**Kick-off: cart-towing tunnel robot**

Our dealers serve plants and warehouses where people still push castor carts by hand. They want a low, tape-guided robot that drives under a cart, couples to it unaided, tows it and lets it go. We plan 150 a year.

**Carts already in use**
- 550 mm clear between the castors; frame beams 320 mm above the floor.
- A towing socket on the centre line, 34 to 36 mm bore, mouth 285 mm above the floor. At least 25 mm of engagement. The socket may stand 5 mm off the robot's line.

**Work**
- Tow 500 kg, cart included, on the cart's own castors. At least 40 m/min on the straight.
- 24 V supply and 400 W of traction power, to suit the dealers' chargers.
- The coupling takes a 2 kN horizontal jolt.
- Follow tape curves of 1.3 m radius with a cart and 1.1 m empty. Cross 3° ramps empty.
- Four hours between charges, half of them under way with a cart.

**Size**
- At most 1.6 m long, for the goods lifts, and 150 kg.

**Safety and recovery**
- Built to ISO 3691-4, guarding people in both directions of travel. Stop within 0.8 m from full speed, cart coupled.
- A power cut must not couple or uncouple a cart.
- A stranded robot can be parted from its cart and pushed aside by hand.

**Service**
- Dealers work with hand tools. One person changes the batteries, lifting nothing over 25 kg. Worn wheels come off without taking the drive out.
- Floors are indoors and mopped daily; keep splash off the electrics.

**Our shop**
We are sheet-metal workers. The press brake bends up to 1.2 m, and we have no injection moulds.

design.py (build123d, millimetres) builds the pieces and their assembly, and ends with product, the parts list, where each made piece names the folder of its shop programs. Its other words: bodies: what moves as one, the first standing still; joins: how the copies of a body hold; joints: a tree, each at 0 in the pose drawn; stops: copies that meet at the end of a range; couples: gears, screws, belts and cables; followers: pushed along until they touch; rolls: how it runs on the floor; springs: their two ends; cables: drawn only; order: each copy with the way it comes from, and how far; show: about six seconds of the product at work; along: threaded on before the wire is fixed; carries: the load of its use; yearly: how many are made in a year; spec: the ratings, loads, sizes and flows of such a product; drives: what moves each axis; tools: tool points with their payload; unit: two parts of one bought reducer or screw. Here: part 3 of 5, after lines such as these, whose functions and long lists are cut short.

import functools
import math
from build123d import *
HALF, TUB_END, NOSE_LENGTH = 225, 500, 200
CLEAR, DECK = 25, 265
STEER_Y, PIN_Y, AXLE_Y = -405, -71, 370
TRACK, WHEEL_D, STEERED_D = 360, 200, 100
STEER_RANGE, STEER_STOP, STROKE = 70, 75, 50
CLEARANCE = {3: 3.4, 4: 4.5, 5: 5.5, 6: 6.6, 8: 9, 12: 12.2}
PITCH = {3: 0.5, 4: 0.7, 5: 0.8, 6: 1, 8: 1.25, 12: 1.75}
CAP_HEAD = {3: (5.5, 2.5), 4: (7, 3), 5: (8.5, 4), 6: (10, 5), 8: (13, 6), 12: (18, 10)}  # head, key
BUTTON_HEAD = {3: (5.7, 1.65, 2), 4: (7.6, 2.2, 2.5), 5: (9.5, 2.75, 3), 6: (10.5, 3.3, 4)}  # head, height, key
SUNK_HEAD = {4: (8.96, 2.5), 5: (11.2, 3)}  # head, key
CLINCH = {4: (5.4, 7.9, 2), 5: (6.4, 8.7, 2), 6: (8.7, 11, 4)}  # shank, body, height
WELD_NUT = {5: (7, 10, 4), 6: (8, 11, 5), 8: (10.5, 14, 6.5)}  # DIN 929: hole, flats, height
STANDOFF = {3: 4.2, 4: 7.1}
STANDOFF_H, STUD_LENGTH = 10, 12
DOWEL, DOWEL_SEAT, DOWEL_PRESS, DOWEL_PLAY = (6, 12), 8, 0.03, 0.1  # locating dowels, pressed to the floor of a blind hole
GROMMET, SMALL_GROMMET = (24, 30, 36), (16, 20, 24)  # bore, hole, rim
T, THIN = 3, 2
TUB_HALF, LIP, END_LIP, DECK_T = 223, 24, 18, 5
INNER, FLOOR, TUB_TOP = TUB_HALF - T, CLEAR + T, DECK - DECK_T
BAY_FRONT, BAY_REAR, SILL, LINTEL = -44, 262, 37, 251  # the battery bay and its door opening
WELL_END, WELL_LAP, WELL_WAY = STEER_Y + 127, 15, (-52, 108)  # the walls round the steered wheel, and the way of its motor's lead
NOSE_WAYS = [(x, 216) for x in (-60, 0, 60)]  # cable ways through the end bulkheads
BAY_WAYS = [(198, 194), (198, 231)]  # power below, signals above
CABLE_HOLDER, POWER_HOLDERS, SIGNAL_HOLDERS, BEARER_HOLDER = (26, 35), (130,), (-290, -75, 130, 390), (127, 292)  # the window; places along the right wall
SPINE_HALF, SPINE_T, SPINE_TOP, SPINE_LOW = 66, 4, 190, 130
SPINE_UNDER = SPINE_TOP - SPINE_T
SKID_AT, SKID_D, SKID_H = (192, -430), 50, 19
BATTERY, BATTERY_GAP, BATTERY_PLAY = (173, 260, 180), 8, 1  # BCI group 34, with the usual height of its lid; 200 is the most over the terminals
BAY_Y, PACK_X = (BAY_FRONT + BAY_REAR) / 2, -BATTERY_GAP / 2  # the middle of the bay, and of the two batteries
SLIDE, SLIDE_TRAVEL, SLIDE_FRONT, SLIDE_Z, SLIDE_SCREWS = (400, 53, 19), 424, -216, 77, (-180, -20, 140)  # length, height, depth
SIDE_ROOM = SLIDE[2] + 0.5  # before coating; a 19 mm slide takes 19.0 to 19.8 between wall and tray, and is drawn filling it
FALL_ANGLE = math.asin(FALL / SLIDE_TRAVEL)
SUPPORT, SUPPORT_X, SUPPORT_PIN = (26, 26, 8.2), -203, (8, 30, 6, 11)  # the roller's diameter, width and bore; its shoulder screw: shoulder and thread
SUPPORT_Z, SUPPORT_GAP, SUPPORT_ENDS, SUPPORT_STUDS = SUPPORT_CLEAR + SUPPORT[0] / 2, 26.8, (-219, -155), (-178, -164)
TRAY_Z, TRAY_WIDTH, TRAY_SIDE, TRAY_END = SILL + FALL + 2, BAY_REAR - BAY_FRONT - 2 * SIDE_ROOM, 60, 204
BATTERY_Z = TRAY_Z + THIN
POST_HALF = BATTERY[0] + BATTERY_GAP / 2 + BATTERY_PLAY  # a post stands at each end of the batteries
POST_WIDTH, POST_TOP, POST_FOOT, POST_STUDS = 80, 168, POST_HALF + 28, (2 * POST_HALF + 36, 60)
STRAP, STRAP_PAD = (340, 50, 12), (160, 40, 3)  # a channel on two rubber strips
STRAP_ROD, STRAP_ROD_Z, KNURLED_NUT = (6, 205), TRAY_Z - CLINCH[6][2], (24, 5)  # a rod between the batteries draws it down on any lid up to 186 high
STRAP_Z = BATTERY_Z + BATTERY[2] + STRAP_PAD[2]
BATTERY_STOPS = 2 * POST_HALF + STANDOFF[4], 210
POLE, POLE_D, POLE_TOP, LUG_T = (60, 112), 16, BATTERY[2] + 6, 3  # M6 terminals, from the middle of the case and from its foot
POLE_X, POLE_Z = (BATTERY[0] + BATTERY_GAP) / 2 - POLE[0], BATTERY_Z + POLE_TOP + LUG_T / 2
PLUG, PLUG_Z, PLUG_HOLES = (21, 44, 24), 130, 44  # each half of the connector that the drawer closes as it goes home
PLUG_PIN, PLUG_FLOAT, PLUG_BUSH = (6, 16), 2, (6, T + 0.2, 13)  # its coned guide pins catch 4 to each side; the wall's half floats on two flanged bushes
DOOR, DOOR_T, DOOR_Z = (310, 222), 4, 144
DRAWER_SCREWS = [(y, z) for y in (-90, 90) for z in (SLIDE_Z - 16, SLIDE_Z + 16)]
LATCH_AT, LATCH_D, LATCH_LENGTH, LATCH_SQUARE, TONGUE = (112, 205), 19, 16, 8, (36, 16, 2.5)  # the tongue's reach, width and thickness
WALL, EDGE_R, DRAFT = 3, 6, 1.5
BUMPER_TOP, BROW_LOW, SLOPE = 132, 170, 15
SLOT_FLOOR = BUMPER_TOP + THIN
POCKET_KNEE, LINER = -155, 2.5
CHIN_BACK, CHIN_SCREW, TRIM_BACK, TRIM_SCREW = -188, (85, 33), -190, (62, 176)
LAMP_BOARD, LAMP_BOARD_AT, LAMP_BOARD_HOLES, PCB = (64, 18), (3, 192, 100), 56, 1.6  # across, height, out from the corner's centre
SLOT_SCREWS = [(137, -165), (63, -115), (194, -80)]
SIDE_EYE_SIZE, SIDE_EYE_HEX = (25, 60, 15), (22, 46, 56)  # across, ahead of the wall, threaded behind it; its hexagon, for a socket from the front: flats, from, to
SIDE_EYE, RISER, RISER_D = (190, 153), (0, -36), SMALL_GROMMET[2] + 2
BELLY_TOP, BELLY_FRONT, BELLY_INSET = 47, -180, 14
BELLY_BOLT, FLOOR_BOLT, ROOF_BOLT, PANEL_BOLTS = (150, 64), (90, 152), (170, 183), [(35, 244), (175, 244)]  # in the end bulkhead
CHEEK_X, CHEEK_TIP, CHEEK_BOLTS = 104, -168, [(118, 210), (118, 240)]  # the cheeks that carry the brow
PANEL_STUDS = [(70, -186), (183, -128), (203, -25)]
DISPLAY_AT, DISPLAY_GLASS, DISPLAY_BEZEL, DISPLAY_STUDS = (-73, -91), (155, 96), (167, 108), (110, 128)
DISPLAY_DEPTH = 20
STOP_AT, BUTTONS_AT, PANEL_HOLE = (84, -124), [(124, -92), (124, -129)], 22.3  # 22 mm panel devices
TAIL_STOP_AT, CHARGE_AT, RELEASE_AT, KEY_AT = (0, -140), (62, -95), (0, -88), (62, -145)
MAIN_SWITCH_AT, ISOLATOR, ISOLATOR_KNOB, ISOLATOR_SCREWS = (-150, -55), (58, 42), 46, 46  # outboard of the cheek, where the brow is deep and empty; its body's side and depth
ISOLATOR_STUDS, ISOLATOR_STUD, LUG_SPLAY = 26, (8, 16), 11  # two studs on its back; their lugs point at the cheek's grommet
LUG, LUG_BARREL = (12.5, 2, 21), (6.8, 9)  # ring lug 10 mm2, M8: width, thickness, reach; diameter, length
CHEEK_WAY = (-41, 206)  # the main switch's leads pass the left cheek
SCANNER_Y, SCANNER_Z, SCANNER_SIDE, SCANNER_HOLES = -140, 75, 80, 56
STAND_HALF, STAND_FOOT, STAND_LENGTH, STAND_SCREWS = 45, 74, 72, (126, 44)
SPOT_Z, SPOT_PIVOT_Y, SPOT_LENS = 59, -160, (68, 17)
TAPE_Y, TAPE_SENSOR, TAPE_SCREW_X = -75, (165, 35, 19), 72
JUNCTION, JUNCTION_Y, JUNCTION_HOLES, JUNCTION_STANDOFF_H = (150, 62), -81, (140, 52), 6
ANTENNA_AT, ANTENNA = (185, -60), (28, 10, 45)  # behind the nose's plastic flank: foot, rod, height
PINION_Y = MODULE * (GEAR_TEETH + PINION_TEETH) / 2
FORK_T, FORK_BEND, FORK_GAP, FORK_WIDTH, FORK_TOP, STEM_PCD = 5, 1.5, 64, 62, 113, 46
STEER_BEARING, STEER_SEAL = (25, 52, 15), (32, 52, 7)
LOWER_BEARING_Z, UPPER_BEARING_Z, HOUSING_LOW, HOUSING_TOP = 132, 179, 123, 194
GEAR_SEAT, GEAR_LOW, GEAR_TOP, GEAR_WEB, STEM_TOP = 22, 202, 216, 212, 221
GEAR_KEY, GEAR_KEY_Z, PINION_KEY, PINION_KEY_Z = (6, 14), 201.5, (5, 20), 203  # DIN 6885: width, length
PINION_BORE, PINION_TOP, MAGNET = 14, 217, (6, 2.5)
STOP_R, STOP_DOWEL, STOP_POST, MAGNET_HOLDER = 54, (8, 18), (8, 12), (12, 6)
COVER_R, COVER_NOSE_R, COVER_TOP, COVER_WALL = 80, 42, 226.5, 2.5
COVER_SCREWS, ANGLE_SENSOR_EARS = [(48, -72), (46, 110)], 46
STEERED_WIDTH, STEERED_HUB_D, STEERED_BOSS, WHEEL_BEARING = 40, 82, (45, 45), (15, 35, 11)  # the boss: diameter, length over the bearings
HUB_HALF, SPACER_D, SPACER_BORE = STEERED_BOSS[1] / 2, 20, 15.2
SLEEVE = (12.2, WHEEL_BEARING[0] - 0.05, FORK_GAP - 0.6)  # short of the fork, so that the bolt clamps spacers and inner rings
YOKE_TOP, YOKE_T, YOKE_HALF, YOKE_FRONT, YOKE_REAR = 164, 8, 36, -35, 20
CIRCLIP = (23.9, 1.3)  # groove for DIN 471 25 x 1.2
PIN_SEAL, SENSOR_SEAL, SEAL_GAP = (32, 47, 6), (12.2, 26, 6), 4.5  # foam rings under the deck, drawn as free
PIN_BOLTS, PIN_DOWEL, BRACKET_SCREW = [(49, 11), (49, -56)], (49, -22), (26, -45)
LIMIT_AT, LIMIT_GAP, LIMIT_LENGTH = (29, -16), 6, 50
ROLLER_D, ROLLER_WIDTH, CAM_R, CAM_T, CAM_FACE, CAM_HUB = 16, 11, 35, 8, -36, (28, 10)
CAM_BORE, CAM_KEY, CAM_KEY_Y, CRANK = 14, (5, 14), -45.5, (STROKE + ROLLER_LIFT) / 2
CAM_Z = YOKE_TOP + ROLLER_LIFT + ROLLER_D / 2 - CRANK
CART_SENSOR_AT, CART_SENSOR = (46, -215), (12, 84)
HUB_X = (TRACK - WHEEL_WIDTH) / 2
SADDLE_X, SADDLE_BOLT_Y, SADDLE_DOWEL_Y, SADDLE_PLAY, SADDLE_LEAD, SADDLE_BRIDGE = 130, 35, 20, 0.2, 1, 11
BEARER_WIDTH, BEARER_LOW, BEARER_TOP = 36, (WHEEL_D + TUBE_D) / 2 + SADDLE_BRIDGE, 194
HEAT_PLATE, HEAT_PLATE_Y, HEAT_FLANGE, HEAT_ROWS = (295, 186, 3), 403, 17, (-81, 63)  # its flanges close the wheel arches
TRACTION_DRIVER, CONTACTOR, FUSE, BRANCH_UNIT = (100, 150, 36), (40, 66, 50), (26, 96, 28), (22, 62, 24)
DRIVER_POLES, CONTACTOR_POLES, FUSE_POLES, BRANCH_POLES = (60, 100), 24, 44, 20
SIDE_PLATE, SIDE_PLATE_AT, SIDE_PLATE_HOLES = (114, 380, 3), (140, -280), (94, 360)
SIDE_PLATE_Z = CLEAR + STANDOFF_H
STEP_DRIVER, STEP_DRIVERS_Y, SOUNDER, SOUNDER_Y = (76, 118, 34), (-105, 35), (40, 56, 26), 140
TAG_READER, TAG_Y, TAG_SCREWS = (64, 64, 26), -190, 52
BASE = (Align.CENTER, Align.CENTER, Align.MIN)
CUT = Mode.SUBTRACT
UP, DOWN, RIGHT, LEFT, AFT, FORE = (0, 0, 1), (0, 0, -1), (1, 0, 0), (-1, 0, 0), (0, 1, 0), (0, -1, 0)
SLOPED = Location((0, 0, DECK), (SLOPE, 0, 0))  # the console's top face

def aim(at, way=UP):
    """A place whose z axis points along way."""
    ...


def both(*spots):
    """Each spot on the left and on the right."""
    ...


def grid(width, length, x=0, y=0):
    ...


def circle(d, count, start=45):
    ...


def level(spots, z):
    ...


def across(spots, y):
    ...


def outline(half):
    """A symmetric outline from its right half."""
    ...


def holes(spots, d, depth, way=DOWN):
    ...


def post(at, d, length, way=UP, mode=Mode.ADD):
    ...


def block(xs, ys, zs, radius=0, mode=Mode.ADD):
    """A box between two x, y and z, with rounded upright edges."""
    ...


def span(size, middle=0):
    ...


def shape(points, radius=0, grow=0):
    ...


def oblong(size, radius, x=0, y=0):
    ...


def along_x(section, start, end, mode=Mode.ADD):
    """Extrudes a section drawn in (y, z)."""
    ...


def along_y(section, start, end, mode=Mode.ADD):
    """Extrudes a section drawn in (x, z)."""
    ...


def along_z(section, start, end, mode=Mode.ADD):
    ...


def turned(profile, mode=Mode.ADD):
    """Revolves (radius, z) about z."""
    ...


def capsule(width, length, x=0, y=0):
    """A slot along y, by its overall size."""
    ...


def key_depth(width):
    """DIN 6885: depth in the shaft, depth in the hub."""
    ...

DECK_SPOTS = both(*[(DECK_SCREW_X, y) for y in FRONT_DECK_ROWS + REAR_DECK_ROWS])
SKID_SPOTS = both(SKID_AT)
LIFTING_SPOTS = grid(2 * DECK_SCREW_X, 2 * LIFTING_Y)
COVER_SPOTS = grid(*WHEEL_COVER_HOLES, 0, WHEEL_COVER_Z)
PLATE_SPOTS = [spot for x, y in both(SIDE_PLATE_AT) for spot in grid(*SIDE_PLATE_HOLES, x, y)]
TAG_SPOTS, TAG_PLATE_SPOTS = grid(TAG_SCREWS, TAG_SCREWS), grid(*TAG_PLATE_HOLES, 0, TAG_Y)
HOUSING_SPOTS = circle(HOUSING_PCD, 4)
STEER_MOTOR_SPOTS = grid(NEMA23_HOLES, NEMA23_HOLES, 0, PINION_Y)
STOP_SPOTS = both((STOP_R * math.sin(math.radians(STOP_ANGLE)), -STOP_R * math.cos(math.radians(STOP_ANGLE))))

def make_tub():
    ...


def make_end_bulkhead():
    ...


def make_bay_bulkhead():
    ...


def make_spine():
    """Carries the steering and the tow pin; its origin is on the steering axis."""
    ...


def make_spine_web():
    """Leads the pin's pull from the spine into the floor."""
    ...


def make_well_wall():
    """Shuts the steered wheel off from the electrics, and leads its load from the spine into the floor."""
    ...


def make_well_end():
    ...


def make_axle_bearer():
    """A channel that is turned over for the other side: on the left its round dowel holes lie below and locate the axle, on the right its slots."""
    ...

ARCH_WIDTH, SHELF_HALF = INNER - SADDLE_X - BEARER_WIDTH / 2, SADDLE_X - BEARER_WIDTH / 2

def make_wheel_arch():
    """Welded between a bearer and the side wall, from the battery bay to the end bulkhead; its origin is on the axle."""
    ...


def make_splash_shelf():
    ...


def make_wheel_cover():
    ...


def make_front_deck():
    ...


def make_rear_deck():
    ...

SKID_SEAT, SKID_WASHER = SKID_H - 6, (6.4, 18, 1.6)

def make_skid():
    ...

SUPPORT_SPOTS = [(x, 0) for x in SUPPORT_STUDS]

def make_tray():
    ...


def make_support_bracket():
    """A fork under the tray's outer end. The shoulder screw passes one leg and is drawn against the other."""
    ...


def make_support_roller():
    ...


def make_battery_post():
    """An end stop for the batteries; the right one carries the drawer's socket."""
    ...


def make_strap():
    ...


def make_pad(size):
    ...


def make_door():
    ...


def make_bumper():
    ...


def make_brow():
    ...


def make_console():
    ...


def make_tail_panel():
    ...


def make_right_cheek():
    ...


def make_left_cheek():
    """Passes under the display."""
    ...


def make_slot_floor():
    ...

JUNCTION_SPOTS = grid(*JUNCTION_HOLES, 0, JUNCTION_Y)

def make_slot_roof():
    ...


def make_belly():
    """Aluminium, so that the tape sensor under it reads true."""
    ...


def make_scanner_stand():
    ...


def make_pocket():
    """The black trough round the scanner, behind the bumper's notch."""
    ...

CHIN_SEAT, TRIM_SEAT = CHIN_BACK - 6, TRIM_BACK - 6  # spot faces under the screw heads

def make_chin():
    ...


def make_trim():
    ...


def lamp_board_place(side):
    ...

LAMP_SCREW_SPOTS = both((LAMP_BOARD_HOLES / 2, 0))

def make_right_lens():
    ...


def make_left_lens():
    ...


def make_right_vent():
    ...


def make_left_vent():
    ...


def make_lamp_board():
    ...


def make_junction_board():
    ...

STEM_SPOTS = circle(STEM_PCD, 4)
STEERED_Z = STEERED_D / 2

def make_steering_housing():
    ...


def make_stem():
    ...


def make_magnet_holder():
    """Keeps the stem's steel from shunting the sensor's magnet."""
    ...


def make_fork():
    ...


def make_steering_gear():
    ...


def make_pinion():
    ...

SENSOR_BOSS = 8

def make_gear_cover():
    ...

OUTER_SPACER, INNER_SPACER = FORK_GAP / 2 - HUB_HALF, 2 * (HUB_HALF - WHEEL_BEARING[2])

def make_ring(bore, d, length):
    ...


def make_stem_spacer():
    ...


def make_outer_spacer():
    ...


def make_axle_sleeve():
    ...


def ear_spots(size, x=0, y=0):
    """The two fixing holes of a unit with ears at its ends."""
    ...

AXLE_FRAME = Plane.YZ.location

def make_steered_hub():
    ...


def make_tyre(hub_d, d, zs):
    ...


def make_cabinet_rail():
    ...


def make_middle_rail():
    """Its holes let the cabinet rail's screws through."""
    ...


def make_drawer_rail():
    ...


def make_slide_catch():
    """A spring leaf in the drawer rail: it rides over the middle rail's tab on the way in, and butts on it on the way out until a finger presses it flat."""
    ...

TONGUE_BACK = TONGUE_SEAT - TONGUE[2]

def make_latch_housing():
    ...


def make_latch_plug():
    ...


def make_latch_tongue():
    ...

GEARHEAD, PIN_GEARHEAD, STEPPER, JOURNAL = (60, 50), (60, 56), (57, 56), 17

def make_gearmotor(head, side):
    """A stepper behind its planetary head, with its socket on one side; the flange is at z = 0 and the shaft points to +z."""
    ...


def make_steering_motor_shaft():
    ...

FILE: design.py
def make_roller_stud():
    """Stud-type track roller KR16; z = 0 is its shoulder, and the stud points to -z."""
    with BuildPart() as stud:
        post((0, 0, 0), 11, 0.6)
        post((0, 0, -16), 6, 16 + ROLLER_WIDTH + 1)
        post((0, 0, ROLLER_WIDTH + 0.6), 11, 0.6)
    return stud.part


def make_roller():
    return make_ring(6.1, ROLLER_D, ROLLER_WIDTH - 0.2)


# ---- Bought: electrics
def sockets(spots, d, way, length=4):
    """Keyed sockets and cable glands."""
    for spot in spots:
        post(Vector(spot) - Vector(way) * 2, d, length + 2, way)


POLE_SPOTS = [(POLE[0], y, POLE_TOP) for y in span(2 * POLE[1])]


def make_battery():
    with BuildPart() as battery:
        Box(*BATTERY, align=BASE)
        fillet(battery.edges(), 3)
        for spot in POLE_SPOTS:
            post(spot, POLE_D, POLE_TOP - BATTERY[2], DOWN)
        holes(POLE_SPOTS, 6, 12)
    return battery.part


def make_battery_plug(pins):
    """Half of the drawer connector, standing on its flange; the coned pins of the floating half find the funnels of the other."""
    (height, width, depth), (d, length) = PLUG, PLUG_PIN
    with BuildPart() as plug:
        block(span(width), span(depth), (0, height), 3)
        block(span(16), span(PLUG_HOLES + 16), (0, T), 3)
        holes([(0, y, T) for y in span(PLUG_HOLES)], PLUG_BUSH[0] + 2 * PLUG_FLOAT if pins else CLEARANCE[4], T)
        for x in span(width - 14):
            if pins:
                post((x, 0, height), d, length - d)
                with Locations((x, 0, height + length - d)):
                    Cone(d / 2, 1, d, align=BASE)
            else:
                holes([(x, 0, height)], d + 0.4, length + 1)
                with Locations(aim((x, 0, height), DOWN)):
                    Cone(d / 2 + 2, d / 2, 4, align=BASE, mode=CUT)
    return plug.part


def make_plug_bush():
    d, length, collar = PLUG_BUSH
    with BuildPart() as bush:
        turned([(2.1, 0), (d / 2, 0), (d / 2, length), (collar / 2, length), (collar / 2, length + 1), (2.1, length + 1)])
    return bush.part


def make_link_fuse():
    with BuildPart() as link:
        block(span(2 * POLE_X + POLE_D), span(POLE_D), (0, LUG_T), 5)
        block(span(2 * POLE_X - POLE_D - 6), span(POLE_D + 2), (0, 9), 2)
        holes(both((POLE_X, 0, LUG_T)), CLEARANCE[6], LUG_T)
    return link.part


def make_eared(size, poles=()):
    """A boxed unit with a fixing ear at each end, and terminals on top."""
    width, length, height = size
    with BuildPart() as unit:
        block(span(width), span(length), (0, T), 3)
        block(span(width), span(length - 22), (0, height - 6 * bool(poles)), 3)
        for spot in poles:
            post((*spot, 0), 10, height)
        holes(level(ear_spots(size), T), CLEARANCE[4], T)
    return unit.part


def make_stepper_driver():
    width, length, height = STEP_DRIVER
    with BuildPart() as driver:
        add(make_eared(STEP_DRIVER))
        for k in range(-3, 4):
            block(span(5, 9 * k), (11 - length / 2, 14), (height - 10, height), mode=CUT)  # cooling fins
        block(span(width - 12), (25, 41), (height, height + 3), 1)  # terminal plugs
    return driver.part


def make_rail_unit(width, height):
    """Clips over the lips of the 35 mm rail."""
    with BuildPart() as unit:
        block(span(90), span(width), (4, 4 + height), 2)
        for side in (-1, 1):
            for k in range(1, 6):
                block((side * 44, side * 45), span(width - 8), span(2, 4 + height * (0.55 + 0.07 * k)), mode=CUT)  # vents
        along_y(shape(outline([(14, 4), (14, 6.5), (17.5, 6.5), (17.5, 7.5)])), *span(width), CUT)
    return unit.part


def make_tag_reader():
    with BuildPart() as reader:
        block(span(TAG_READER[0]), span(TAG_READER[1]), (0, TAG_READER[2]), 4)
        holes(level(TAG_SPOTS, 0), 4, 10, UP)
        sockets([(TAG_READER[0] / 2, 0, 16)], 12, RIGHT)
    return reader.part


def make_tape_sensor():
    with BuildPart() as sensor:
        block(span(TAPE_SENSOR[0]), span(TAPE_SENSOR[1]), (-TAPE_SENSOR[2], 0), 4)
        post((0, 0, 0), 10, 6)
        holes(both((TAPE_SCREW_X, 0, 0)), 4, 10)
    return sensor.part


SCANNER_BASE, SCANNER_TOP, STATUS = 58, 88, (30, 27, 45)  # status field: width, lower and upper edge


def make_scanner():
    with BuildPart() as scanner:
        block(span(SCANNER_SIDE), span(SCANNER_SIDE), (0, SCANNER_BASE), 10)
        turned([(0, SCANNER_BASE), (29, SCANNER_BASE), (34, SCANNER_TOP - 5), (36, SCANNER_TOP - 5), (36, SCANNER_TOP - 1), (35, SCANNER_TOP), (0, SCANNER_TOP)])
        holes(level(grid(SCANNER_HOLES, SCANNER_HOLES), 0), 4, 10, UP)
        sockets([(0, SCANNER_SIDE / 2, 10)], 12, AFT)
    return scanner.part


def make_scanner_status():
    width, low, high = STATUS
    with BuildPart() as field:
        along_y(shape(outline([(width / 2, low), (width / 2, high), (6, high), (6, high + 7)]), 1), -SCANNER_SIDE / 2 - 0.6, -SCANNER_SIDE / 2)
    return field.part


def make_spot_lamp():
    with BuildPart() as lamp:
        block(span(2 * STAND_HALF), (-18, 18), (-10, 10), 3)
        along_y(oblong(SPOT_LENS, 3), 3 - NOSE_LENGTH - SPOT_PIVOT_Y, -18)
        sockets([(20, 18, 0)], 10, AFT)
        for side in (-1, 1):
            holes([(side * STAND_HALF, 0, 2)], 4, 10, (-side, 0, 0))
    return lamp.part


def make_antenna():
    foot, rod, height = ANTENNA
    with BuildPart() as antenna:
        turned([(0, 0), (foot / 2, 0), (foot / 2, 7), (rod / 2 + 1, 11), (rod / 2, height - 2), (rod / 2 - 2, height), (0, height)])
    return antenna.part


DISPLAY_SOCKET, BEZEL_TOP = (-12, 3 - DISPLAY_GLASS[1] / 2, -12), THIN + 1


def make_display():
    """Its flange lies under the console at z = 0, and its bezel stands through it."""
    with BuildPart() as case:
        block(span(DISPLAY_BEZEL[0] + 10), span(DISPLAY_BEZEL[1] + 10), (-T, 0), 6)
        for x in span(DISPLAY_STUDS[0]):
            block(span(14, x), span(DISPLAY_STUDS[1] + 14), (-T, 0), 6)
        block(span(DISPLAY_GLASS[0] - 10), span(DISPLAY_GLASS[1] - 6), (-DISPLAY_DEPTH, 0), 8)
        block(span(DISPLAY_BEZEL[0]), span(DISPLAY_BEZEL[1]), (0, BEZEL_TOP), 3)
        chamfer(case.faces().sort_by(Axis.Z)[-1].edges(), 0.8)
        block(span(DISPLAY_GLASS[0]), span(DISPLAY_GLASS[1]), (0, BEZEL_TOP), 1, CUT)
        holes(level(grid(*DISPLAY_STUDS), 0), CLEARANCE[5], T)
        sockets([DISPLAY_SOCKET], 12, FORE)
    return case.part


def make_display_glass():
    with BuildPart() as glass:
        block(span(DISPLAY_GLASS[0]), span(DISPLAY_GLASS[1]), (0, THIN), 1)
    return glass.part


DEVICE_SOCKET = (6, -28)  # radius and depth


def panel_device(collar, rise, back, depth, *ways):
    """A device for a 22.3 mm hole, with the panel's face at z = 0; its keyed sockets are let into its side, so that it passes the hole."""
    turned([(0, -14), (11, -14), (11, 0), (collar / 2, 0), (collar / 2, rise - 1), (collar / 2 - 1, rise), (0, rise)])
    post((0, 0, -14), back, depth - 14, DOWN)
    for way in ways:
        holes([Vector(way) * DEVICE_SOCKET[0] + Vector(0, 0, DEVICE_SOCKET[1])], 9, back, way)


STOP_COLLAR, STOP_HEAD, STOP_RISE = 44, 38, 26


def make_stop_body():
    with BuildPart() as body:
        panel_device(STOP_COLLAR, 3, 20, 42, FORE)
        post((0, 0, 3), 26, 5)
    return body.part


def make_stop_head():
    with BuildPart() as head:
        post((0, 0, STOP_RISE - 13), STOP_HEAD, 13)
        fillet(head.edges().sort_by(Axis.Z)[-1], 8)
        post((0, 0, 8), 18, 6)
    return head.part


def make_button():
    with BuildPart() as button:
        panel_device(26, 3, 19, 36, FORE)
        holes([(0, 0, 3)], 19, 2)
    return button.part


def make_button_cap():
    with BuildPart() as cap:
        post((0, 0, 1), 19, 3)
        fillet(cap.edges().sort_by(Axis.Z)[-1], 1)
    return cap.part


ISOLATOR_SPOTS = level(grid(ISOLATOR_SCREWS, ISOLATOR_SCREWS), 0)
ISOLATOR_POLES = [(0, y, -ISOLATOR[1]) for y in span(ISOLATOR_STUDS)]


def make_main_switch():
    """Its body lies under the panel at z = 0, and its knob stands through it."""
    side, depth = ISOLATOR
    with BuildPart() as switch:
        block(span(side), span(side), (-depth, 0), 6)
        turned([(0, 0), (ISOLATOR_KNOB / 2, 0), (ISOLATOR_KNOB / 2, 5), (ISOLATOR_KNOB / 2 - 1, 6), (0, 6)])
        block(span(10), span(42), (6, 18), 4)
        block(span(24), span(2), (-depth - ISOLATOR_STUD[1], -depth))  # a barrier between the studs
        for spot in ISOLATOR_POLES:
            post(spot, *ISOLATOR_STUD, DOWN)
        holes(ISOLATOR_SPOTS, 4, 10)
    return switch.part


def make_lug():
    """Its palm lies on z = 0, and its lead leaves along x."""
    (width, thick, reach), (d, length) = LUG, LUG_BARREL
    with BuildPart() as lug:
        along_z(Rot(0, 0, -90) * capsule(width, reach, 0, (reach - width) / 2), 0, thick)
        post((reach, 0, d / 2 + 0.1), d, length, LEFT)
        holes([(0, 0, thick)], ISOLATOR_STUD[0] + 0.4, thick)
    return lug.part


def make_charge_socket():
    with BuildPart() as socket:
        panel_device(32, 10, 20, 36, FORE)
        holes(level(circle(10, 3, 90), 10), 4, 10)
    return socket.part


def make_charge_cap():
    # the cap's tether is left undrawn
    with BuildPart() as cap:
        turned([(0, 10), (15, 10), (16, 9), (16, 3), (18, 3), (18, 11), (17, 12), (0, 12)])
        block(span(12), (-24, -16.5), (10, 12), 3)
    return cap.part


def make_key_switch():
    with BuildPart() as switch:
        panel_device(30, 8, 20, 40, FORE)
        block(span(2), span(9), (0, 8), mode=CUT)
    return switch.part


def make_release_housing():
    """Its handle winds the brake's cable on a drum, and stays in a detent at each end of a quarter turn; the drum is left undrawn"""
    with BuildPart() as housing:
        panel_device(32, 4, 21, 36, AFT)
        holes([(0, 0, 4)], 8.1, 37)
        holes([(0, 0, DEVICE_SOCKET[1])], 6, DEVICE_SOCKET[0], AFT)
    return housing.part


def make_release_handle():
    with BuildPart() as handle:
        post((0, 0, 5), 8, 37.9, DOWN)
        block(span(10), span(36), (4.1, 17), 4)
    return handle.part


def make_barrel_sensor(d, length):
    """A threaded barrel that looks along +z from z = 0."""
    with BuildPart() as sensor:
        post((0, 0, 0), d, length, DOWN)
    return sensor.part


def make_side_eye():
    (d, ahead, behind), (flats, start, end) = SIDE_EYE_SIZE, SIDE_EYE_HEX
    with BuildPart() as eye:
        turned([(0, -behind), (8.4, -behind), (9, 0.6 - behind), (9, 0), (d / 2, 0), (d / 2, start), (0, start)])
        hexagon(flats, (start, end))
        post((0, 0, end), flats - 0.5, ahead - end)
        holes([(0, 0, ahead)], 16, 8)
    return eye.part


def make_angle_sensor():
    with BuildPart() as sensor:
        along_z(Rot(0, 0, 90) * capsule(14, ANGLE_SENSOR_EARS + 10), 0, 2)
        post((0, 0, 0), 34, 12)
        post((0, 0, 0), 18, COVER_TOP + SENSOR_BOSS - STEM_TOP - 1.5, DOWN)
        holes(both((ANGLE_SENSOR_EARS / 2, 0, 2)), 3.2, 2)
    return sensor.part


# ---- Bought: fasteners, bearings and seals
def hexagon(flats, zs, mode=Mode.ADD):
    along_z(shape(circle(flats / math.cos(math.pi / 6), 6, 0)), *zs, mode)


def shank(d, length):
    tip = 0.6 * PITCH.get(d, 1)
    return [(0, -length), (d / 2 - tip, -length), (d / 2, tip - length)]


@functools.cache
def make_cap_screw(d, length):
    head, key = CAP_HEAD[d]
    with BuildPart() as screw:
        turned([*shank(d, length), (d / 2, 0), (head / 2, 0), (head / 2, 0.9 * d), (head / 2 - 0.1 * d, d), (0, d)])
        hexagon(key, (0.45 * d, d), CUT)
    return screw.part


@functools.cache
def make_button_screw(d, length):
    head, high, key = BUTTON_HEAD[d]
    with BuildPart() as screw:
        turned([*shank(d, length), (d / 2, 0), (head / 2, 0), (head / 2, 0.15 * high), (0.42 * head, 0.55 * high), (0.24 * head, high), (0, high)])
        hexagon(key, (0.3 * high, high), CUT)
    return screw.part


@functools.cache
def make_sunk_screw(d, length):
    head, key = SUNK_HEAD[d]
    with BuildPart() as screw:
        turned([*shank(d, length), (d / 2, (d - head) / 2), (head / 2, 0), (0, 0)])
        hexagon(key, (-0.4 * d, 0), CUT)
    return screw.part


def make_shoulder_screw():
    """ISO 7379; the shoulder's end lies on z = 0."""
    d, shoulder, thread_d, length = SUPPORT_PIN
    head, key = CAP_HEAD[d][0], 4
    with BuildPart() as screw:
        turned([*shank(thread_d, length), (thread_d / 2, 0), (d / 2, 0), (d / 2, shoulder), (head / 2, shoulder), (head / 2, shoulder + 5), (head / 2 - 0.5, shoulder + 5.5), (0, shoulder + 5.5)])
        hexagon(key, (shoulder + 2.2, shoulder + 5.5), CUT)
    return screw.part


def make_threaded_rod(d, length):
    with BuildPart() as rod:
        turned([*shank(d, length), (d / 2, 0), (0, 0)])
    return rod.part


def make_set_screw(d, length):
    with BuildPart() as screw:
        turned([*shank(d, length), (d / 2, 0), (0, 0)])
        hexagon(d / 2, (-0.5 * d - 0.3, 0), CUT)
    return screw.part


@functools.cache
def make_tapping_screw():
    with BuildPart() as screw:
        turned([(0, -9.5), (0.3, -9.5), (1.45, -7.2), (1.45, 0), (2.75, 0), (2.75, 1.4), (1.8, 2.4), (0, 2.4)])
        for size in ((0.7, 3), (3, 0.7)):
            block(span(size[0]), span(size[1]), (1.2, 2.4), mode=CUT)
    return screw.part


@functools.cache
def make_stud(d, length):
    with BuildPart() as stud:
        turned([(0, 0), (d / 2, 0), *[(r, -z) for r, z in shank(d, length)[::-1]]])
    return stud.part


@functools.cache
def make_nut(d, flats, height, flange=0, collar=0):
    with BuildPart() as nut:
        hexagon(flats, (0, height))
        if flange:
            post((0, 0, 0), flange, 1)
        if collar:
            post((0, 0, height), flats - 1, collar)
        holes([(0, 0, 0)], d, height + collar, UP)
    return nut.part


def make_slotted_nut():
    """Bearing lock nut KM4."""
    with BuildPart() as nut:
        add(make_ring(20, 32, 6))
        with PolarLocations(16, 4):
            Box(4, 4, 6, align=BASE, mode=CUT)
    return nut.part


@functools.cache
def make_clinch_nut(d):
    neck, body, height = CLINCH[d]
    with BuildPart() as nut:
        turned([(d / 2, -0.9), (neck / 2, -0.9), (neck / 2, 0), (body / 2, 0), (body / 2, height), (d / 2, height)])
    return nut.part


@functools.cache
def make_weld_nut(d):
    hole, flats, height = WELD_NUT[d]
    with BuildPart() as nut:
        hexagon(flats, (0, height))
        post((0, 0, 0), hole - 0.2, 0.9, DOWN)
        holes([(0, 0, -0.9)], d, height + 0.9, UP)
    return nut.part


def make_dowel(d, length):
    with BuildPart() as dowel:
        Cylinder(d / 2, length, align=BASE)
        chamfer(dowel.edges().filter_by(GeomType.CIRCLE), min(0.5, length / 12))
    return dowel.part


def make_key(shaft, key):
    """Drawn in its keyway, beside a shaft along z."""
    floor = shaft / 2 - key_depth(key[0])[0]
    with BuildPart() as part:
        along_x(capsule(*key), floor, floor + key[0])
    return part.part


def make_circlip():
    with BuildPart() as clip:
        add(make_ring(CIRCLIP[0], CIRCLIP[0] + 6, 1.2))
        block(span(4.2), (0, 20), (0, 1.2), mode=CUT)
    return clip.part


def parting(size):
    # a ball bearing is drawn as two plain rings, without its balls and cage
    return size[0] + 0.32 * (size[1] - size[0])


def make_inner_ring(size):
    return make_ring(size[0], parting(size), size[2])


def make_outer_ring(size):
    return make_ring(parting(size) + 0.1, size[1], size[2])


def make_lip_seal(size):
    bore, out, width = size[0] / 2, size[1] / 2 + 0.1, size[2]  # rim and lip are drawn as free
    with BuildPart() as seal:
        turned([(bore + 1, 0), (out, 0), (out, width), (out - 1.2, width), (out - 1.2, 1.5), (bore + 2, 1.5), (bore + 1.5, width - 1), (bore, width - 1), (bore - 0.3, width - 1.5), (bore, width - 2)])
    return seal.part


def make_cable_holder():
    width, height = CABLE_HOLDER
    with BuildPart() as holder:
        block(span(width + 4), span(width + 4), (0, 3), 2)
        along_x(oblong((width + 4, height + 4), 5, 0, 3 + height / 2), *span(6))
        along_x(oblong(CABLE_HOLDER, 3, 0, 3 + height / 2), *span(6), CUT)
    return holder.part

@functools.cache
def make_grommet(size, wall):
    bore, hole, rim = (d / 2 for d in size)
    with BuildPart() as grommet:
        turned([(bore, -2), (rim - 1, -2), (rim, 0), (hole, 0), (hole, wall), (rim, wall), (rim - 1, wall + 2), (bore, wall + 2)])
    return grommet.part


# ---- Places
HERE = [Location()]
ENDS = [Pos(0, -TUB_END), Rot(0, 0, 180) * Pos(0, -TUB_END)]  # nose, tail
PANELS = [end * SLOPED for end in ENDS]
STEER, PIN, BAY = [Pos(0, STEER_Y)], [Pos(0, PIN_Y)], [Pos(0, BAY_Y)]
AXLE = [Pos(0, AXLE_Y, WHEEL_D / 2) * AXLE_FRAME]
HUBS = [aim((side * HUB_X, AXLE_Y, WHEEL_D / 2), (side, 0, 0)) for side in (-1, 1)]
SADDLE_BOLT_SPOTS = grid(2 * SADDLE_X, 2 * SADDLE_BOLT_Y, 0, AXLE_Y)
STEERED = [aim((0, STEER_Y, STEERED_Z), RIGHT)]
LAMP_BOARDS = [end * lamp_board_place(side) for end in ENDS for side in (-1, 1)]
SIDES = [Pos(0, AXLE_Y) * Rot(0, 0, turn) * Pos(-TUB_HALF, 0) for turn in (0, 180)]  # the wheel covers, left and right
FALLING = Pos(0, 0, SLIDE_Z) * Rot(0, -math.degrees(FALL_ANGLE), 0)
SLIDES, DRAW = [FALLING * aim((0, BAY_FRONT, 0), AFT), FALLING * aim((0, BAY_REAR, 0), FORE)], (-math.cos(FALL_ANGLE), 0, -math.sin(FALL_ANGLE))
PACK = [Pos(PACK_X, BAY_Y)]
PACK_ENDS = [PACK[0] * Rot(0, 0, turn) for turn in (180, 0)]
LATCHES = [aim((-TUB_HALF - DOOR_T, BAY_Y + y, z), LEFT) * Rot(0, 0, turn) for (y, z), turn in zip(both(LATCH_AT), (180, 0))]
JUNCTION_Z = BROW_LOW - THIN + JUNCTION_STANDOFF_H
HEAT = [Pos(0, HEAT_PLATE_Y, BEARER_TOP + HEAT_PLATE[2])]  # these three lie on top of their plates
DRIVERS, CONTROLS = ([Pos(x, y, SIDE_PLATE_Z + SIDE_PLATE[2])] for x, y in both(SIDE_PLATE_AT))
BOARD_Z = STANDOFF_H - SIDE_PLATE[2]
ROLLER_AT = (0, CAM_FACE, CAM_Z + CRANK)
UPPER_LIMIT_Z, LOWER_LIMIT_Z = YOKE_TOP + LIMIT_GAP, YOKE_TOP - YOKE_T - STROKE - LIMIT_GAP
CART_SENSOR_TOP = DECK - 1
PANEL_DEVICES = [[STOP_AT, *BUTTONS_AT], [TAIL_STOP_AT, CHARGE_AT, RELEASE_AT, KEY_AT]]
MAIN_SWITCH = [PANELS[1] * Pos(*MAIN_SWITCH_AT, -THIN)]
SWITCH_LUGS = [MAIN_SWITCH[0] * aim(spot, DOWN) * Rot(0, 0, turn) for spot, turn in zip(ISOLATOR_POLES, span(2 * LUG_SPLAY))]
STOPS = [PANELS[0] * Pos(STOP_AT), PANELS[1] * Pos(TAIL_STOP_AT)]
ORIGIN = [(0, 0, 0)]


def fit(piece, frames=HERE, spots=ORIGIN, way=UP):
    """Copies of a piece at each spot of each frame, with its z axis along way."""
    return [frame * aim(spot, way) * piece for frame in frames for spot in spots]


def in_line(pitch):
    """A unit's two poles."""
    return [(0, y) for y in span(pitch)]


def on_axis(*heights):
    return [(0, 0, z) for z in heights]


if __name__ == "__main__":
    flange_nut, grommet, branch_unit = make_nut(5, 8, 5, flange=11.8), make_grommet(GROMMET, T), make_eared(BRANCH_UNIT, in_line(BRANCH_POLES))
    assembly = Compound(children=[
        *fit(make_tub()),  # Tub
        *fit(make_end_bulkhead(), ENDS),  # End bulkhead
        *fit(make_bay_bulkhead(), HERE, [(0, BAY_FRONT - T, 0), (0, BAY_REAR, 0)]),  # Bay bulkhead
        *fit(make_spine(), STEER),  # Spine
        *fit(make_spine_web(), [Pos(0, BAY_FRONT - T)], both((SPINE_HALF + T / 2, 0, 0))),  # Spine web
        *fit(make_well_wall(), HERE, both((SPINE_HALF + THIN / 2, 0, 0))),  # Well wall
        *fit(make_well_end(), HERE, [(0, WELL_END, 0)]),  # Well end
        *fit(make_axle_bearer(), [Pos(side * SADDLE_X, AXLE_Y, (BEARER_LOW + BEARER_TOP) / 2) * Rot(0, 90 - 90 * side, 0) for side in (-1, 1)]),  # Axle bearer
        *fit(make_wheel_arch(), HERE, both((INNER - ARCH_WIDTH / 2, AXLE_Y, WHEEL_D / 2))),  # Wheel arch
        *fit(make_splash_shelf(), HERE, [(0, BAY_REAR + T, BEARER_TOP)]),  # Splash shelf
        *fit(make_weld_nut(8), PIN, level(both(*PIN_BOLTS), SPINE_UNDER), DOWN),  # Spine nut
        *fit(make_weld_nut(8), HERE, [(x, AXLE_Y + y, BEARER_LOW + T) for x in span(2 * SADDLE_X) for y in span(2 * SADDLE_BOLT_Y)]),  # Bearer nut
        *fit(make_weld_nut(5), HERE, [(x, HEAT_PLATE_Y + y, BEARER_TOP - T) for x in span(2 * SADDLE_X) for y in HEAT_ROWS], DOWN),  # Heat plate nut
        *fit(make_weld_nut(5), HERE, level(DECK_SPOTS, TUB_TOP - T), DOWN),  # Deck nut
        *fit(make_weld_nut(8), HERE, level(LIFTING_SPOTS, TUB_TOP - T), DOWN),  # Lifting nut
        *fit(make_weld_nut(5), ENDS, across(both(BELLY_BOLT, FLOOR_BOLT, ROOF_BOLT, *CHEEK_BOLTS), T), AFT),  # Bulkhead nut
        *fit(make_weld_nut(6), HERE, level(SKID_SPOTS, FLOOR)),  # Skid nut
        *(fit(make_cable_holder(), HERE, [(INNER, y, z) for (_, z), ys in zip(BAY_WAYS, (POWER_HOLDERS, SIGNAL_HOLDERS)) for y in ys], LEFT) + fit(make_cable_holder(), HERE, [(*BEARER_HOLDER, BEARER_TOP)])),  # Cable holder
        *fit(make_ring(4, STANDOFF[4], STANDOFF_H), HERE, level(PLATE_SPOTS, CLEAR)),  # Floor standoff
        *fit(grommet, ENDS, across(NOSE_WAYS, 0), AFT),  # End grommet
        *fit(grommet, HERE, across(BAY_WAYS, BAY_FRONT - T) + across(BAY_WAYS, BAY_REAR), AFT),  # Bay grommet
        *fit(make_grommet(SMALL_GROMMET, THIN), HERE, across([WELL_WAY], WELL_END), AFT),  # Well grommet
        *fit(make_skid(), HERE, level(SKID_SPOTS, CLEAR - SKID_H)),  # Skid
        *fit(make_ring(*SKID_WASHER), HERE, level(SKID_SPOTS, CLEAR - SKID_H + SKID_SEAT), DOWN),  # Skid washer
        *fit(make_button_screw(6, 16), HERE, level(SKID_SPOTS, CLEAR - SKID_H + SKID_SEAT - SKID_WASHER[2]), DOWN),  # Skid screw
        *fit(make_front_deck(), HERE, on_axis(TUB_TOP)),  # Front deck
        *fit(make_rear_deck(), HERE, on_axis(TUB_TOP)),  # Rear deck
        *fit(make_sunk_screw(5, 12), HERE, level(DECK_SPOTS, DECK)),  # Deck screw
        *fit(make_set_screw(8, 16), HERE, level(LIFTING_SPOTS, DECK)),  # Lifting plug
        *fit(make_ring(*PIN_SEAL), PIN, on_axis(TUB_TOP), DOWN),  # Pin seal
        *fit(make_ring(*SENSOR_SEAL), HERE, [(*CART_SENSOR_AT, TUB_TOP)], DOWN),  # Sensor seal
        *fit(make_wheel_cover(), SIDES),  # Wheel cover
        *fit(make_clinch_nut(5), SIDES, [(T, y, z) for y, z in COVER_SPOTS], RIGHT),  # Wheel cover nut
        *fit(make_sunk_screw(5, 12), SIDES, [(-DOOR_T, y, z) for y, z in COVER_SPOTS], LEFT),  # Wheel cover screw

        *fit(make_clinch_nut(5), SLIDES, [(x, 0, -T) for x in SLIDE_SCREWS], DOWN),  # Slide nut
        *fit(make_cabinet_rail(), SLIDES),  # Slide cabinet rail
        *fit(make_middle_rail(), SLIDES),  # Slide middle rail
        *fit(make_drawer_rail(), SLIDES),  # Slide drawer rail
        *fit(make_slide_catch(), SLIDES),  # Slide catch
        *fit(make_button_screw(5, 8), SLIDES, [(x, 0, THIN) for x in SLIDE_SCREWS]),  # Slide screw
        *fit(make_stud(5, 10), SLIDES, [(x, 0, SIDE_ROOM + THIN) for x in SLIDE_SCREWS], DOWN),  # Drawer rail stud
        *fit(flange_nut, SLIDES, [(x, 0, SIDE_ROOM - THIN) for x in SLIDE_SCREWS], DOWN),  # Drawer rail nut
        *fit(make_tray(), BAY),  # Tray
        *fit(make_clinch_nut(5), BAY, [(THIN - TUB_HALF, y, z) for y, z in DRAWER_SCREWS], RIGHT),  # Tray nut
        *fit(make_stud(5, STUD_LENGTH), PACK, level(grid(*POST_STUDS), TRAY_Z)),  # Tray stud
        *fit(make_ring(4, STANDOFF[4], STANDOFF_H), PACK, level(grid(*BATTERY_STOPS), TRAY_Z)),  # Battery stop
        *fit(make_stud(5, STUD_LENGTH), BAY, level(SUPPORT_SPOTS, BATTERY_Z), DOWN),  # Support stud
        *fit(make_support_bracket(), BAY),  # Support bracket
        *fit(flange_nut, BAY, level(SUPPORT_SPOTS, TRAY_Z - T), DOWN),  # Support nut
        *fit(make_support_roller(), BAY, [(SUPPORT_X, -SUPPORT[1] / 2, SUPPORT_Z)], AFT),  # Support roller
        *fit(make_shoulder_screw(), BAY, [(SUPPORT_X, SUPPORT_GAP / 2, SUPPORT_Z)], FORE),  # Support pin
        *fit(make_nut(6, 10, 5.2, collar=1.8), BAY, [(SUPPORT_X, SUPPORT_GAP / 2 + T, SUPPORT_Z)], AFT),  # Support pin nut
        *fit(make_battery(), PACK_ENDS[::-1], [(-(BATTERY[0] + BATTERY_GAP) / 2, 0, BATTERY_Z)]),  # Battery
        *fit(make_link_fuse(), PACK, [(0, POLE[1], BATTERY_Z + POLE_TOP)]),  # Link fuse
        *fit(make_ring(CLEARANCE[6], POLE_D, LUG_T), PACK, both((POLE_X, -POLE[1], BATTERY_Z + POLE_TOP))),  # Battery lug
        *fit(make_button_screw(6, 12), PACK, level(grid(2 * POLE_X, 2 * POLE[1]), BATTERY_Z + POLE_TOP + LUG_T)),  # Pole screw
        *fit(make_battery_post(), PACK_ENDS),  # Battery post
        *fit(make_clinch_nut(6), PACK, on_axis(TRAY_Z), DOWN),  # Strap rod nut
        *fit(make_threaded_rod(*STRAP_ROD), PACK, on_axis(STRAP_ROD_Z + STRAP_ROD[1])),  # Strap rod
        *fit(make_strap(), PACK, on_axis(STRAP_Z)),  # Battery strap
        *fit(make_ring(STRAP_ROD[0], *KNURLED_NUT), PACK, on_axis(STRAP_Z + THIN)),  # Strap knob
        *fit(make_pad(STRAP_PAD), PACK, both(((BATTERY_GAP + STRAP_PAD[0]) / 2, 0, STRAP_Z)), DOWN),  # Strap pad
        *fit(make_nut(5, 8, 4.7, collar=1.5), PACK, level(grid(*POST_STUDS), BATTERY_Z + T)),  # Strap nut
        *fit(make_stud(4, STUD_LENGTH), PACK, [(POST_HALF, 0, z) for z in span(PLUG_HOLES, PLUG_Z)], RIGHT),  # Socket stud
        *fit(make_battery_plug(False), PACK, [(POST_HALF + T, 0, PLUG_Z)], RIGHT),  # Battery socket
        *fit(make_nut(4, 7, 3.2, collar=1.8), PACK, [(POST_HALF + 2 * T, 0, z) for z in span(PLUG_HOLES, PLUG_Z)], RIGHT),  # Socket nut
        *fit(make_stud(4, STUD_LENGTH), BAY, [(INNER, 0, z) for z in span(PLUG_HOLES, PLUG_Z)], LEFT),  # Plug stud
        *fit(make_battery_plug(True), BAY, [(INNER, 0, PLUG_Z)], LEFT),  # Battery plug
        *fit(make_plug_bush(), BAY, [(INNER, 0, z) for z in span(PLUG_HOLES, PLUG_Z)], LEFT),  # Plug bush
        *fit(make_nut(4, 7, 3.2, collar=1.8), BAY, [(INNER - PLUG_BUSH[1] - 1, 0, z) for z in span(PLUG_HOLES, PLUG_Z)], LEFT),  # Plug nut
        *fit(make_door(), BAY, [(-TUB_HALF, 0, 0)]),  # Battery door
        *fit(make_sunk_screw(5, 10), BAY, [(-TUB_HALF - DOOR_T, y, z) for y, z in DRAWER_SCREWS], LEFT),  # Drawer screw
        *fit(make_latch_housing(), LATCHES),  # Latch housing
        *fit(make_latch_plug(), LATCHES),  # Latch plug
        *fit(make_nut(LATCH_D, 22, 3), LATCHES, on_axis(-DOOR_T), DOWN),  # Latch nut
        *fit(make_latch_tongue(), LATCHES),  # Latch tongue
        *fit(make_button_screw(6, 10), LATCHES, on_axis(TONGUE_BACK), DOWN),  # Tongue screw

        *fit(make_belly(), ENDS),  # Belly plate
        *fit(make_clinch_nut(4), ENDS, across(both(CHIN_SCREW), CHIN_BACK + T), AFT),  # Chin nut
        *fit(make_clinch_nut(5), ENDS, level(grid(*STAND_SCREWS, 0, SCANNER_Y), BELLY_TOP - T), DOWN),  # Stand nut
        *fit(make_button_screw(5, 10), ENDS, across(both(BELLY_BOLT), -T), FORE),  # Belly screw
        *fit(make_tape_sensor(), ENDS, [(0, TAPE_Y, BELLY_TOP - T)]),  # Tape sensor
        *fit(make_button_screw(4, 10), ENDS, both((TAPE_SCREW_X, TAPE_Y, BELLY_TOP))),  # Tape sensor screw
        *fit(make_scanner_stand(), ENDS, [(0, SCANNER_Y, 0)]),  # Scanner stand
        *fit(make_button_screw(5, 10), ENDS, level(grid(*STAND_SCREWS, 0, SCANNER_Y), BELLY_TOP + T)),  # Stand screw
        *fit(make_scanner(), ENDS, [(0, SCANNER_Y, SCANNER_Z)]),  # Scanner
        *fit(make_scanner_status(), ENDS, [(0, SCANNER_Y, SCANNER_Z)]),  # Scanner status field
        *fit(make_button_screw(4, 10), ENDS, level(grid(SCANNER_HOLES, SCANNER_HOLES, 0, SCANNER_Y), SCANNER_Z - T), DOWN),  # Scanner screw
        *fit(make_spot_lamp(), ENDS, [(0, SPOT_PIVOT_Y, SPOT_Z)]),  # Spot lamp
        *[copy for end in ENDS for side in (-1, 1) for copy in fit(make_button_screw(4, 10), [end], [(side * (STAND_HALF + T), SPOT_PIVOT_Y, SPOT_Z + 2)], (side, 0, 0))],  # Spot lamp screw
        *fit(make_chin(), ENDS),  # Chin
        *fit(make_button_screw(4, 12), ENDS, across(both(CHIN_SCREW), CHIN_SEAT), FORE),  # Chin screw
        *fit(make_bumper(), ENDS),  # Bumper
        *fit(make_left_vent(), ENDS),  # Left vent
        *fit(make_right_vent(), ENDS),  # Right vent
        *fit(make_pocket(), ENDS),  # Scanner pocket
        *fit(make_slot_floor(), ENDS),  # Slot floor
        *fit(make_button_screw(5, 16), ENDS, level(both(*SLOT_SCREWS), SLOT_FLOOR)),  # Bumper screw
        *fit(flange_nut, ENDS, [(*spot, BUMPER_TOP - WALL - LINER * (spot in both(SLOT_SCREWS[1]))) for spot in both(*SLOT_SCREWS)], DOWN),  # Bumper nut
        *fit(make_button_screw(5, 10), ENDS, across(both(FLOOR_BOLT), -THIN), FORE),  # Slot floor screw
        *fit(make_side_eye(), ENDS, across(both(SIDE_EYE), -THIN), FORE),  # Side sensor
        *fit(make_slot_roof(), ENDS),  # Slot roof
        *fit(make_grommet(SMALL_GROMMET, THIN), ENDS, [(*RISER, z) for z in (BUMPER_TOP, BROW_LOW - THIN)]),  # Slot grommet
        *fit(make_clinch_nut(4), ENDS, across(both(TRIM_SCREW), TRIM_BACK + THIN), AFT),  # Trim nut
        *fit(make_ring(3, STANDOFF[3], JUNCTION_STANDOFF_H), ENDS, level(JUNCTION_SPOTS, BROW_LOW - THIN)),  # Junction standoff
        *fit(make_junction_board(), ENDS, [(0, JUNCTION_Y, JUNCTION_Z)]),  # Junction board
        *fit(make_button_screw(3, 6), ENDS, level(JUNCTION_SPOTS, JUNCTION_Z + PCB)),  # Junction screw
        *fit(make_antenna(), ENDS[:1], [(*ANTENNA_AT, BROW_LOW)]),  # Antenna
        *fit(make_button_screw(5, 10), ENDS, across(both(ROOF_BOLT), -THIN), FORE),  # Roof screw
        *fit(make_left_cheek(), ENDS),  # Left cheek
        *fit(make_right_cheek(), ENDS),  # Right cheek
        *fit(make_button_screw(5, 12), ENDS, across(both(*CHEEK_BOLTS), -T), FORE),  # Cheek screw
        *fit(make_trim(), ENDS),  # Brow trim
        *fit(make_button_screw(4, 12), ENDS, across(both(TRIM_SCREW), TRIM_SEAT), FORE),  # Trim screw
        *fit(make_brow(), ENDS),  # Brow
        *fit(make_left_lens(), ENDS),  # Left lens
        *fit(make_right_lens(), ENDS),  # Right lens
        *fit(make_lamp_board(), LAMP_BOARDS),  # Lamp board
        *fit(make_tapping_screw(), LAMP_BOARDS, level(LAMP_SCREW_SPOTS, 0), DOWN),  # Lamp board screw
        *fit(make_console(), PANELS[:1]),  # Console
        *fit(make_tail_panel(), PANELS[1:]),  # Tail panel
        *fit(make_stud(5, STUD_LENGTH), PANELS, level(both(*PANEL_STUDS), 0), DOWN),  # Panel stud
        *fit(flange_nut, PANELS, level(both(*PANEL_STUDS), -THIN - WALL), DOWN),  # Brow nut
        *fit(make_clinch_nut(5), ENDS, across(both(*PANEL_BOLTS), -THIN), FORE),  # Panel nut
        *fit(make_button_screw(5, 10), ENDS, across(both(*PANEL_BOLTS), T), AFT),  # Panel screw
        *fit(make_display(), PANELS[:1], [(*DISPLAY_AT, -THIN)]),  # Display
        *fit(make_display_glass(), PANELS[:1], [(*DISPLAY_AT, -THIN)]),  # Display glass
        *fit(make_stud(5, STUD_LENGTH), PANELS[:1], level(grid(*DISPLAY_STUDS, *DISPLAY_AT), 0), DOWN),  # Display stud
        *fit(flange_nut, PANELS[:1], level(grid(*DISPLAY_STUDS, *DISPLAY_AT), -THIN - T), DOWN),  # Display nut
        *fit(make_stop_body(), STOPS),  # Stop button
        *fit(make_stop_head(), STOPS),  # Stop button head
        *fit(make_button(), PANELS[:1], level(BUTTONS_AT, 0)),  # Push button
        *fit(make_button_cap(), PANELS[:1], level(BUTTONS_AT, 0)),  # Push button cap
        *fit(make_main_switch(), MAIN_SWITCH),  # Main switch
        *fit(make_button_screw(4, 10), MAIN_SWITCH, [(x, y, THIN) for x, y, _ in ISOLATOR_SPOTS]),  # Main switch screw
        *fit(make_lug(), SWITCH_LUGS),  # Switch lug
        *fit(make_nut(8, 13, 6.8), SWITCH_LUGS, on_axis(LUG[1])),  # Switch nut
        *fit(grommet, ENDS[1:], [(-CHEEK_X - T / 2, *CHEEK_WAY)], RIGHT),  # Cheek grommet
        *fit(make_charge_socket(), PANELS[1:], [(*CHARGE_AT, 0)]),  # Charge socket
        *fit(make_charge_cap(), PANELS[1:], [(*CHARGE_AT, 0)]),  # Charge cap
        *fit(make_release_housing(), PANELS[1:], [(*RELEASE_AT, 0)]),  # Brake release
        *fit(make_release_handle(), PANELS[1:], [(*RELEASE_AT, 0)]),  # Brake release handle
        *fit(make_key_switch(), PANELS[1:], [(*KEY_AT, 0)]),  # Recovery key switch
        *[copy for frame, spots in zip(PANELS, PANEL_DEVICES) for copy in fit(make_nut(22, 26, 4), [frame], level(spots, -THIN), DOWN)],  # Ring nut

        *fit(make_steering_housing(), STEER),  # Steering housing
        *fit(make_cap_screw(8, 16), STEER, level(HOUSING_SPOTS, SPINE_TOP)),  # Steering housing screw
        *fit(make_outer_ring(STEER_BEARING), STEER, on_axis(LOWER_BEARING_Z, UPPER_BEARING_Z)),  # Stem bearing outer ring
        *fit(make_inner_ring(STEER_BEARING), STEER, on_axis(LOWER_BEARING_Z, UPPER_BEARING_Z)),  # Stem bearing inner ring
        *fit(make_stem_spacer(), STEER, on_axis(LOWER_BEARING_Z + STEER_BEARING[2])),  # Stem spacer
        *fit(make_lip_seal(STEER_SEAL), STEER, on_axis(HOUSING_LOW + 1)),  # Stem seal
        *fit(make_stem(), STEER),  # Stem
        *fit(make_fork(), STEER),  # Fork
        *fit(make_button_screw(6, 12), STEER, level(STEM_SPOTS, FORK_TOP - FORK_T), DOWN),  # Fork screw
        *fit(make_steered_hub(), STEERED),  # Steered hub
        *fit(make_tyre(STEERED_HUB_D, STEERED_D, span(STEERED_WIDTH)), STEERED),  # Steered tyre
        *fit(make_outer_ring(WHEEL_BEARING), STEERED, on_axis(-HUB_HALF, INNER_SPACER / 2)),  # Wheel bearing outer ring
        *fit(make_inner_ring(WHEEL_BEARING), STEERED, on_axis(-HUB_HALF, INNER_SPACER / 2)),  # Wheel bearing inner ring
        *fit(make_ring(SPACER_BORE, SPACER_D, INNER_SPACER), STEERED, on_axis(-INNER_SPACER / 2)),  # Inner spacer
        *fit(make_axle_sleeve(), STEERED, on_axis(-SLEEVE[2] / 2)),  # Axle sleeve
        *fit(make_outer_spacer(), STEERED, on_axis(-FORK_GAP / 2, HUB_HALF)),  # Outer spacer
        *fit(make_cap_screw(12, 90), STEERED, on_axis(FORK_GAP / 2 + FORK_T)),  # Axle bolt
        *fit(make_nut(12, 18, 10.8, collar=3.6), STEERED, on_axis(-FORK_GAP / 2 - FORK_T), DOWN),  # Axle nut
        *fit(make_key(GEAR_SEAT, GEAR_KEY), STEER, on_axis(GEAR_KEY_Z)),  # Gear key
        *fit(make_steering_gear(), STEER),  # Steering gear
        *fit(make_dowel(*STOP_DOWEL), STEER, [(0, -STOP_R, GEAR_LOW + DOWEL_SEAT - STOP_DOWEL[1])]),  # Stop dowel
        *fit(make_dowel(*STOP_POST), STEER, level(STOP_SPOTS, SPINE_UNDER)),  # Stop post
        *fit(make_slotted_nut(), STEER, on_axis(GEAR_WEB)),  # Stem nut
        *fit(make_magnet_holder(), STEER, on_axis(STEM_TOP - MAGNET_HOLDER[1])),  # Magnet holder
        *fit(make_dowel(*MAGNET), STEER, on_axis(STEM_TOP - MAGNET[1])),  # Sensor magnet
        *fit(make_gearmotor(GEARHEAD, LEFT), STEER, [(0, PINION_Y, SPINE_UNDER)]),  # Steering motor
        *fit(make_steering_motor_shaft(), STEER, [(0, PINION_Y, SPINE_UNDER)]),  # Steering motor shaft
        *fit(make_cap_screw(5, 12), STEER, level(STEER_MOTOR_SPOTS, SPINE_TOP)),  # Steering motor screw
        *fit(make_key(PINION_BORE, PINION_KEY), STEER, [(0, PINION_Y, PINION_KEY_Z)]),  # Pinion key
        *fit(make_pinion(), STEER, [(0, PINION_Y, 0)]),  # Pinion
        *fit(make_ring(5.3, 20, 1.5), STEER, [(0, PINION_Y, PINION_TOP)]),  # Pinion washer
        *fit(make_button_screw(5, 12), STEER, [(0, PINION_Y, PINION_TOP + 1.5)]),  # Pinion screw
        *fit(make_gear_cover(), STEER),  # Gear cover
        *fit(make_button_screw(4, 10), STEER, level(both(*COVER_SCREWS), SPINE_TOP + 4)),  # Cover screw
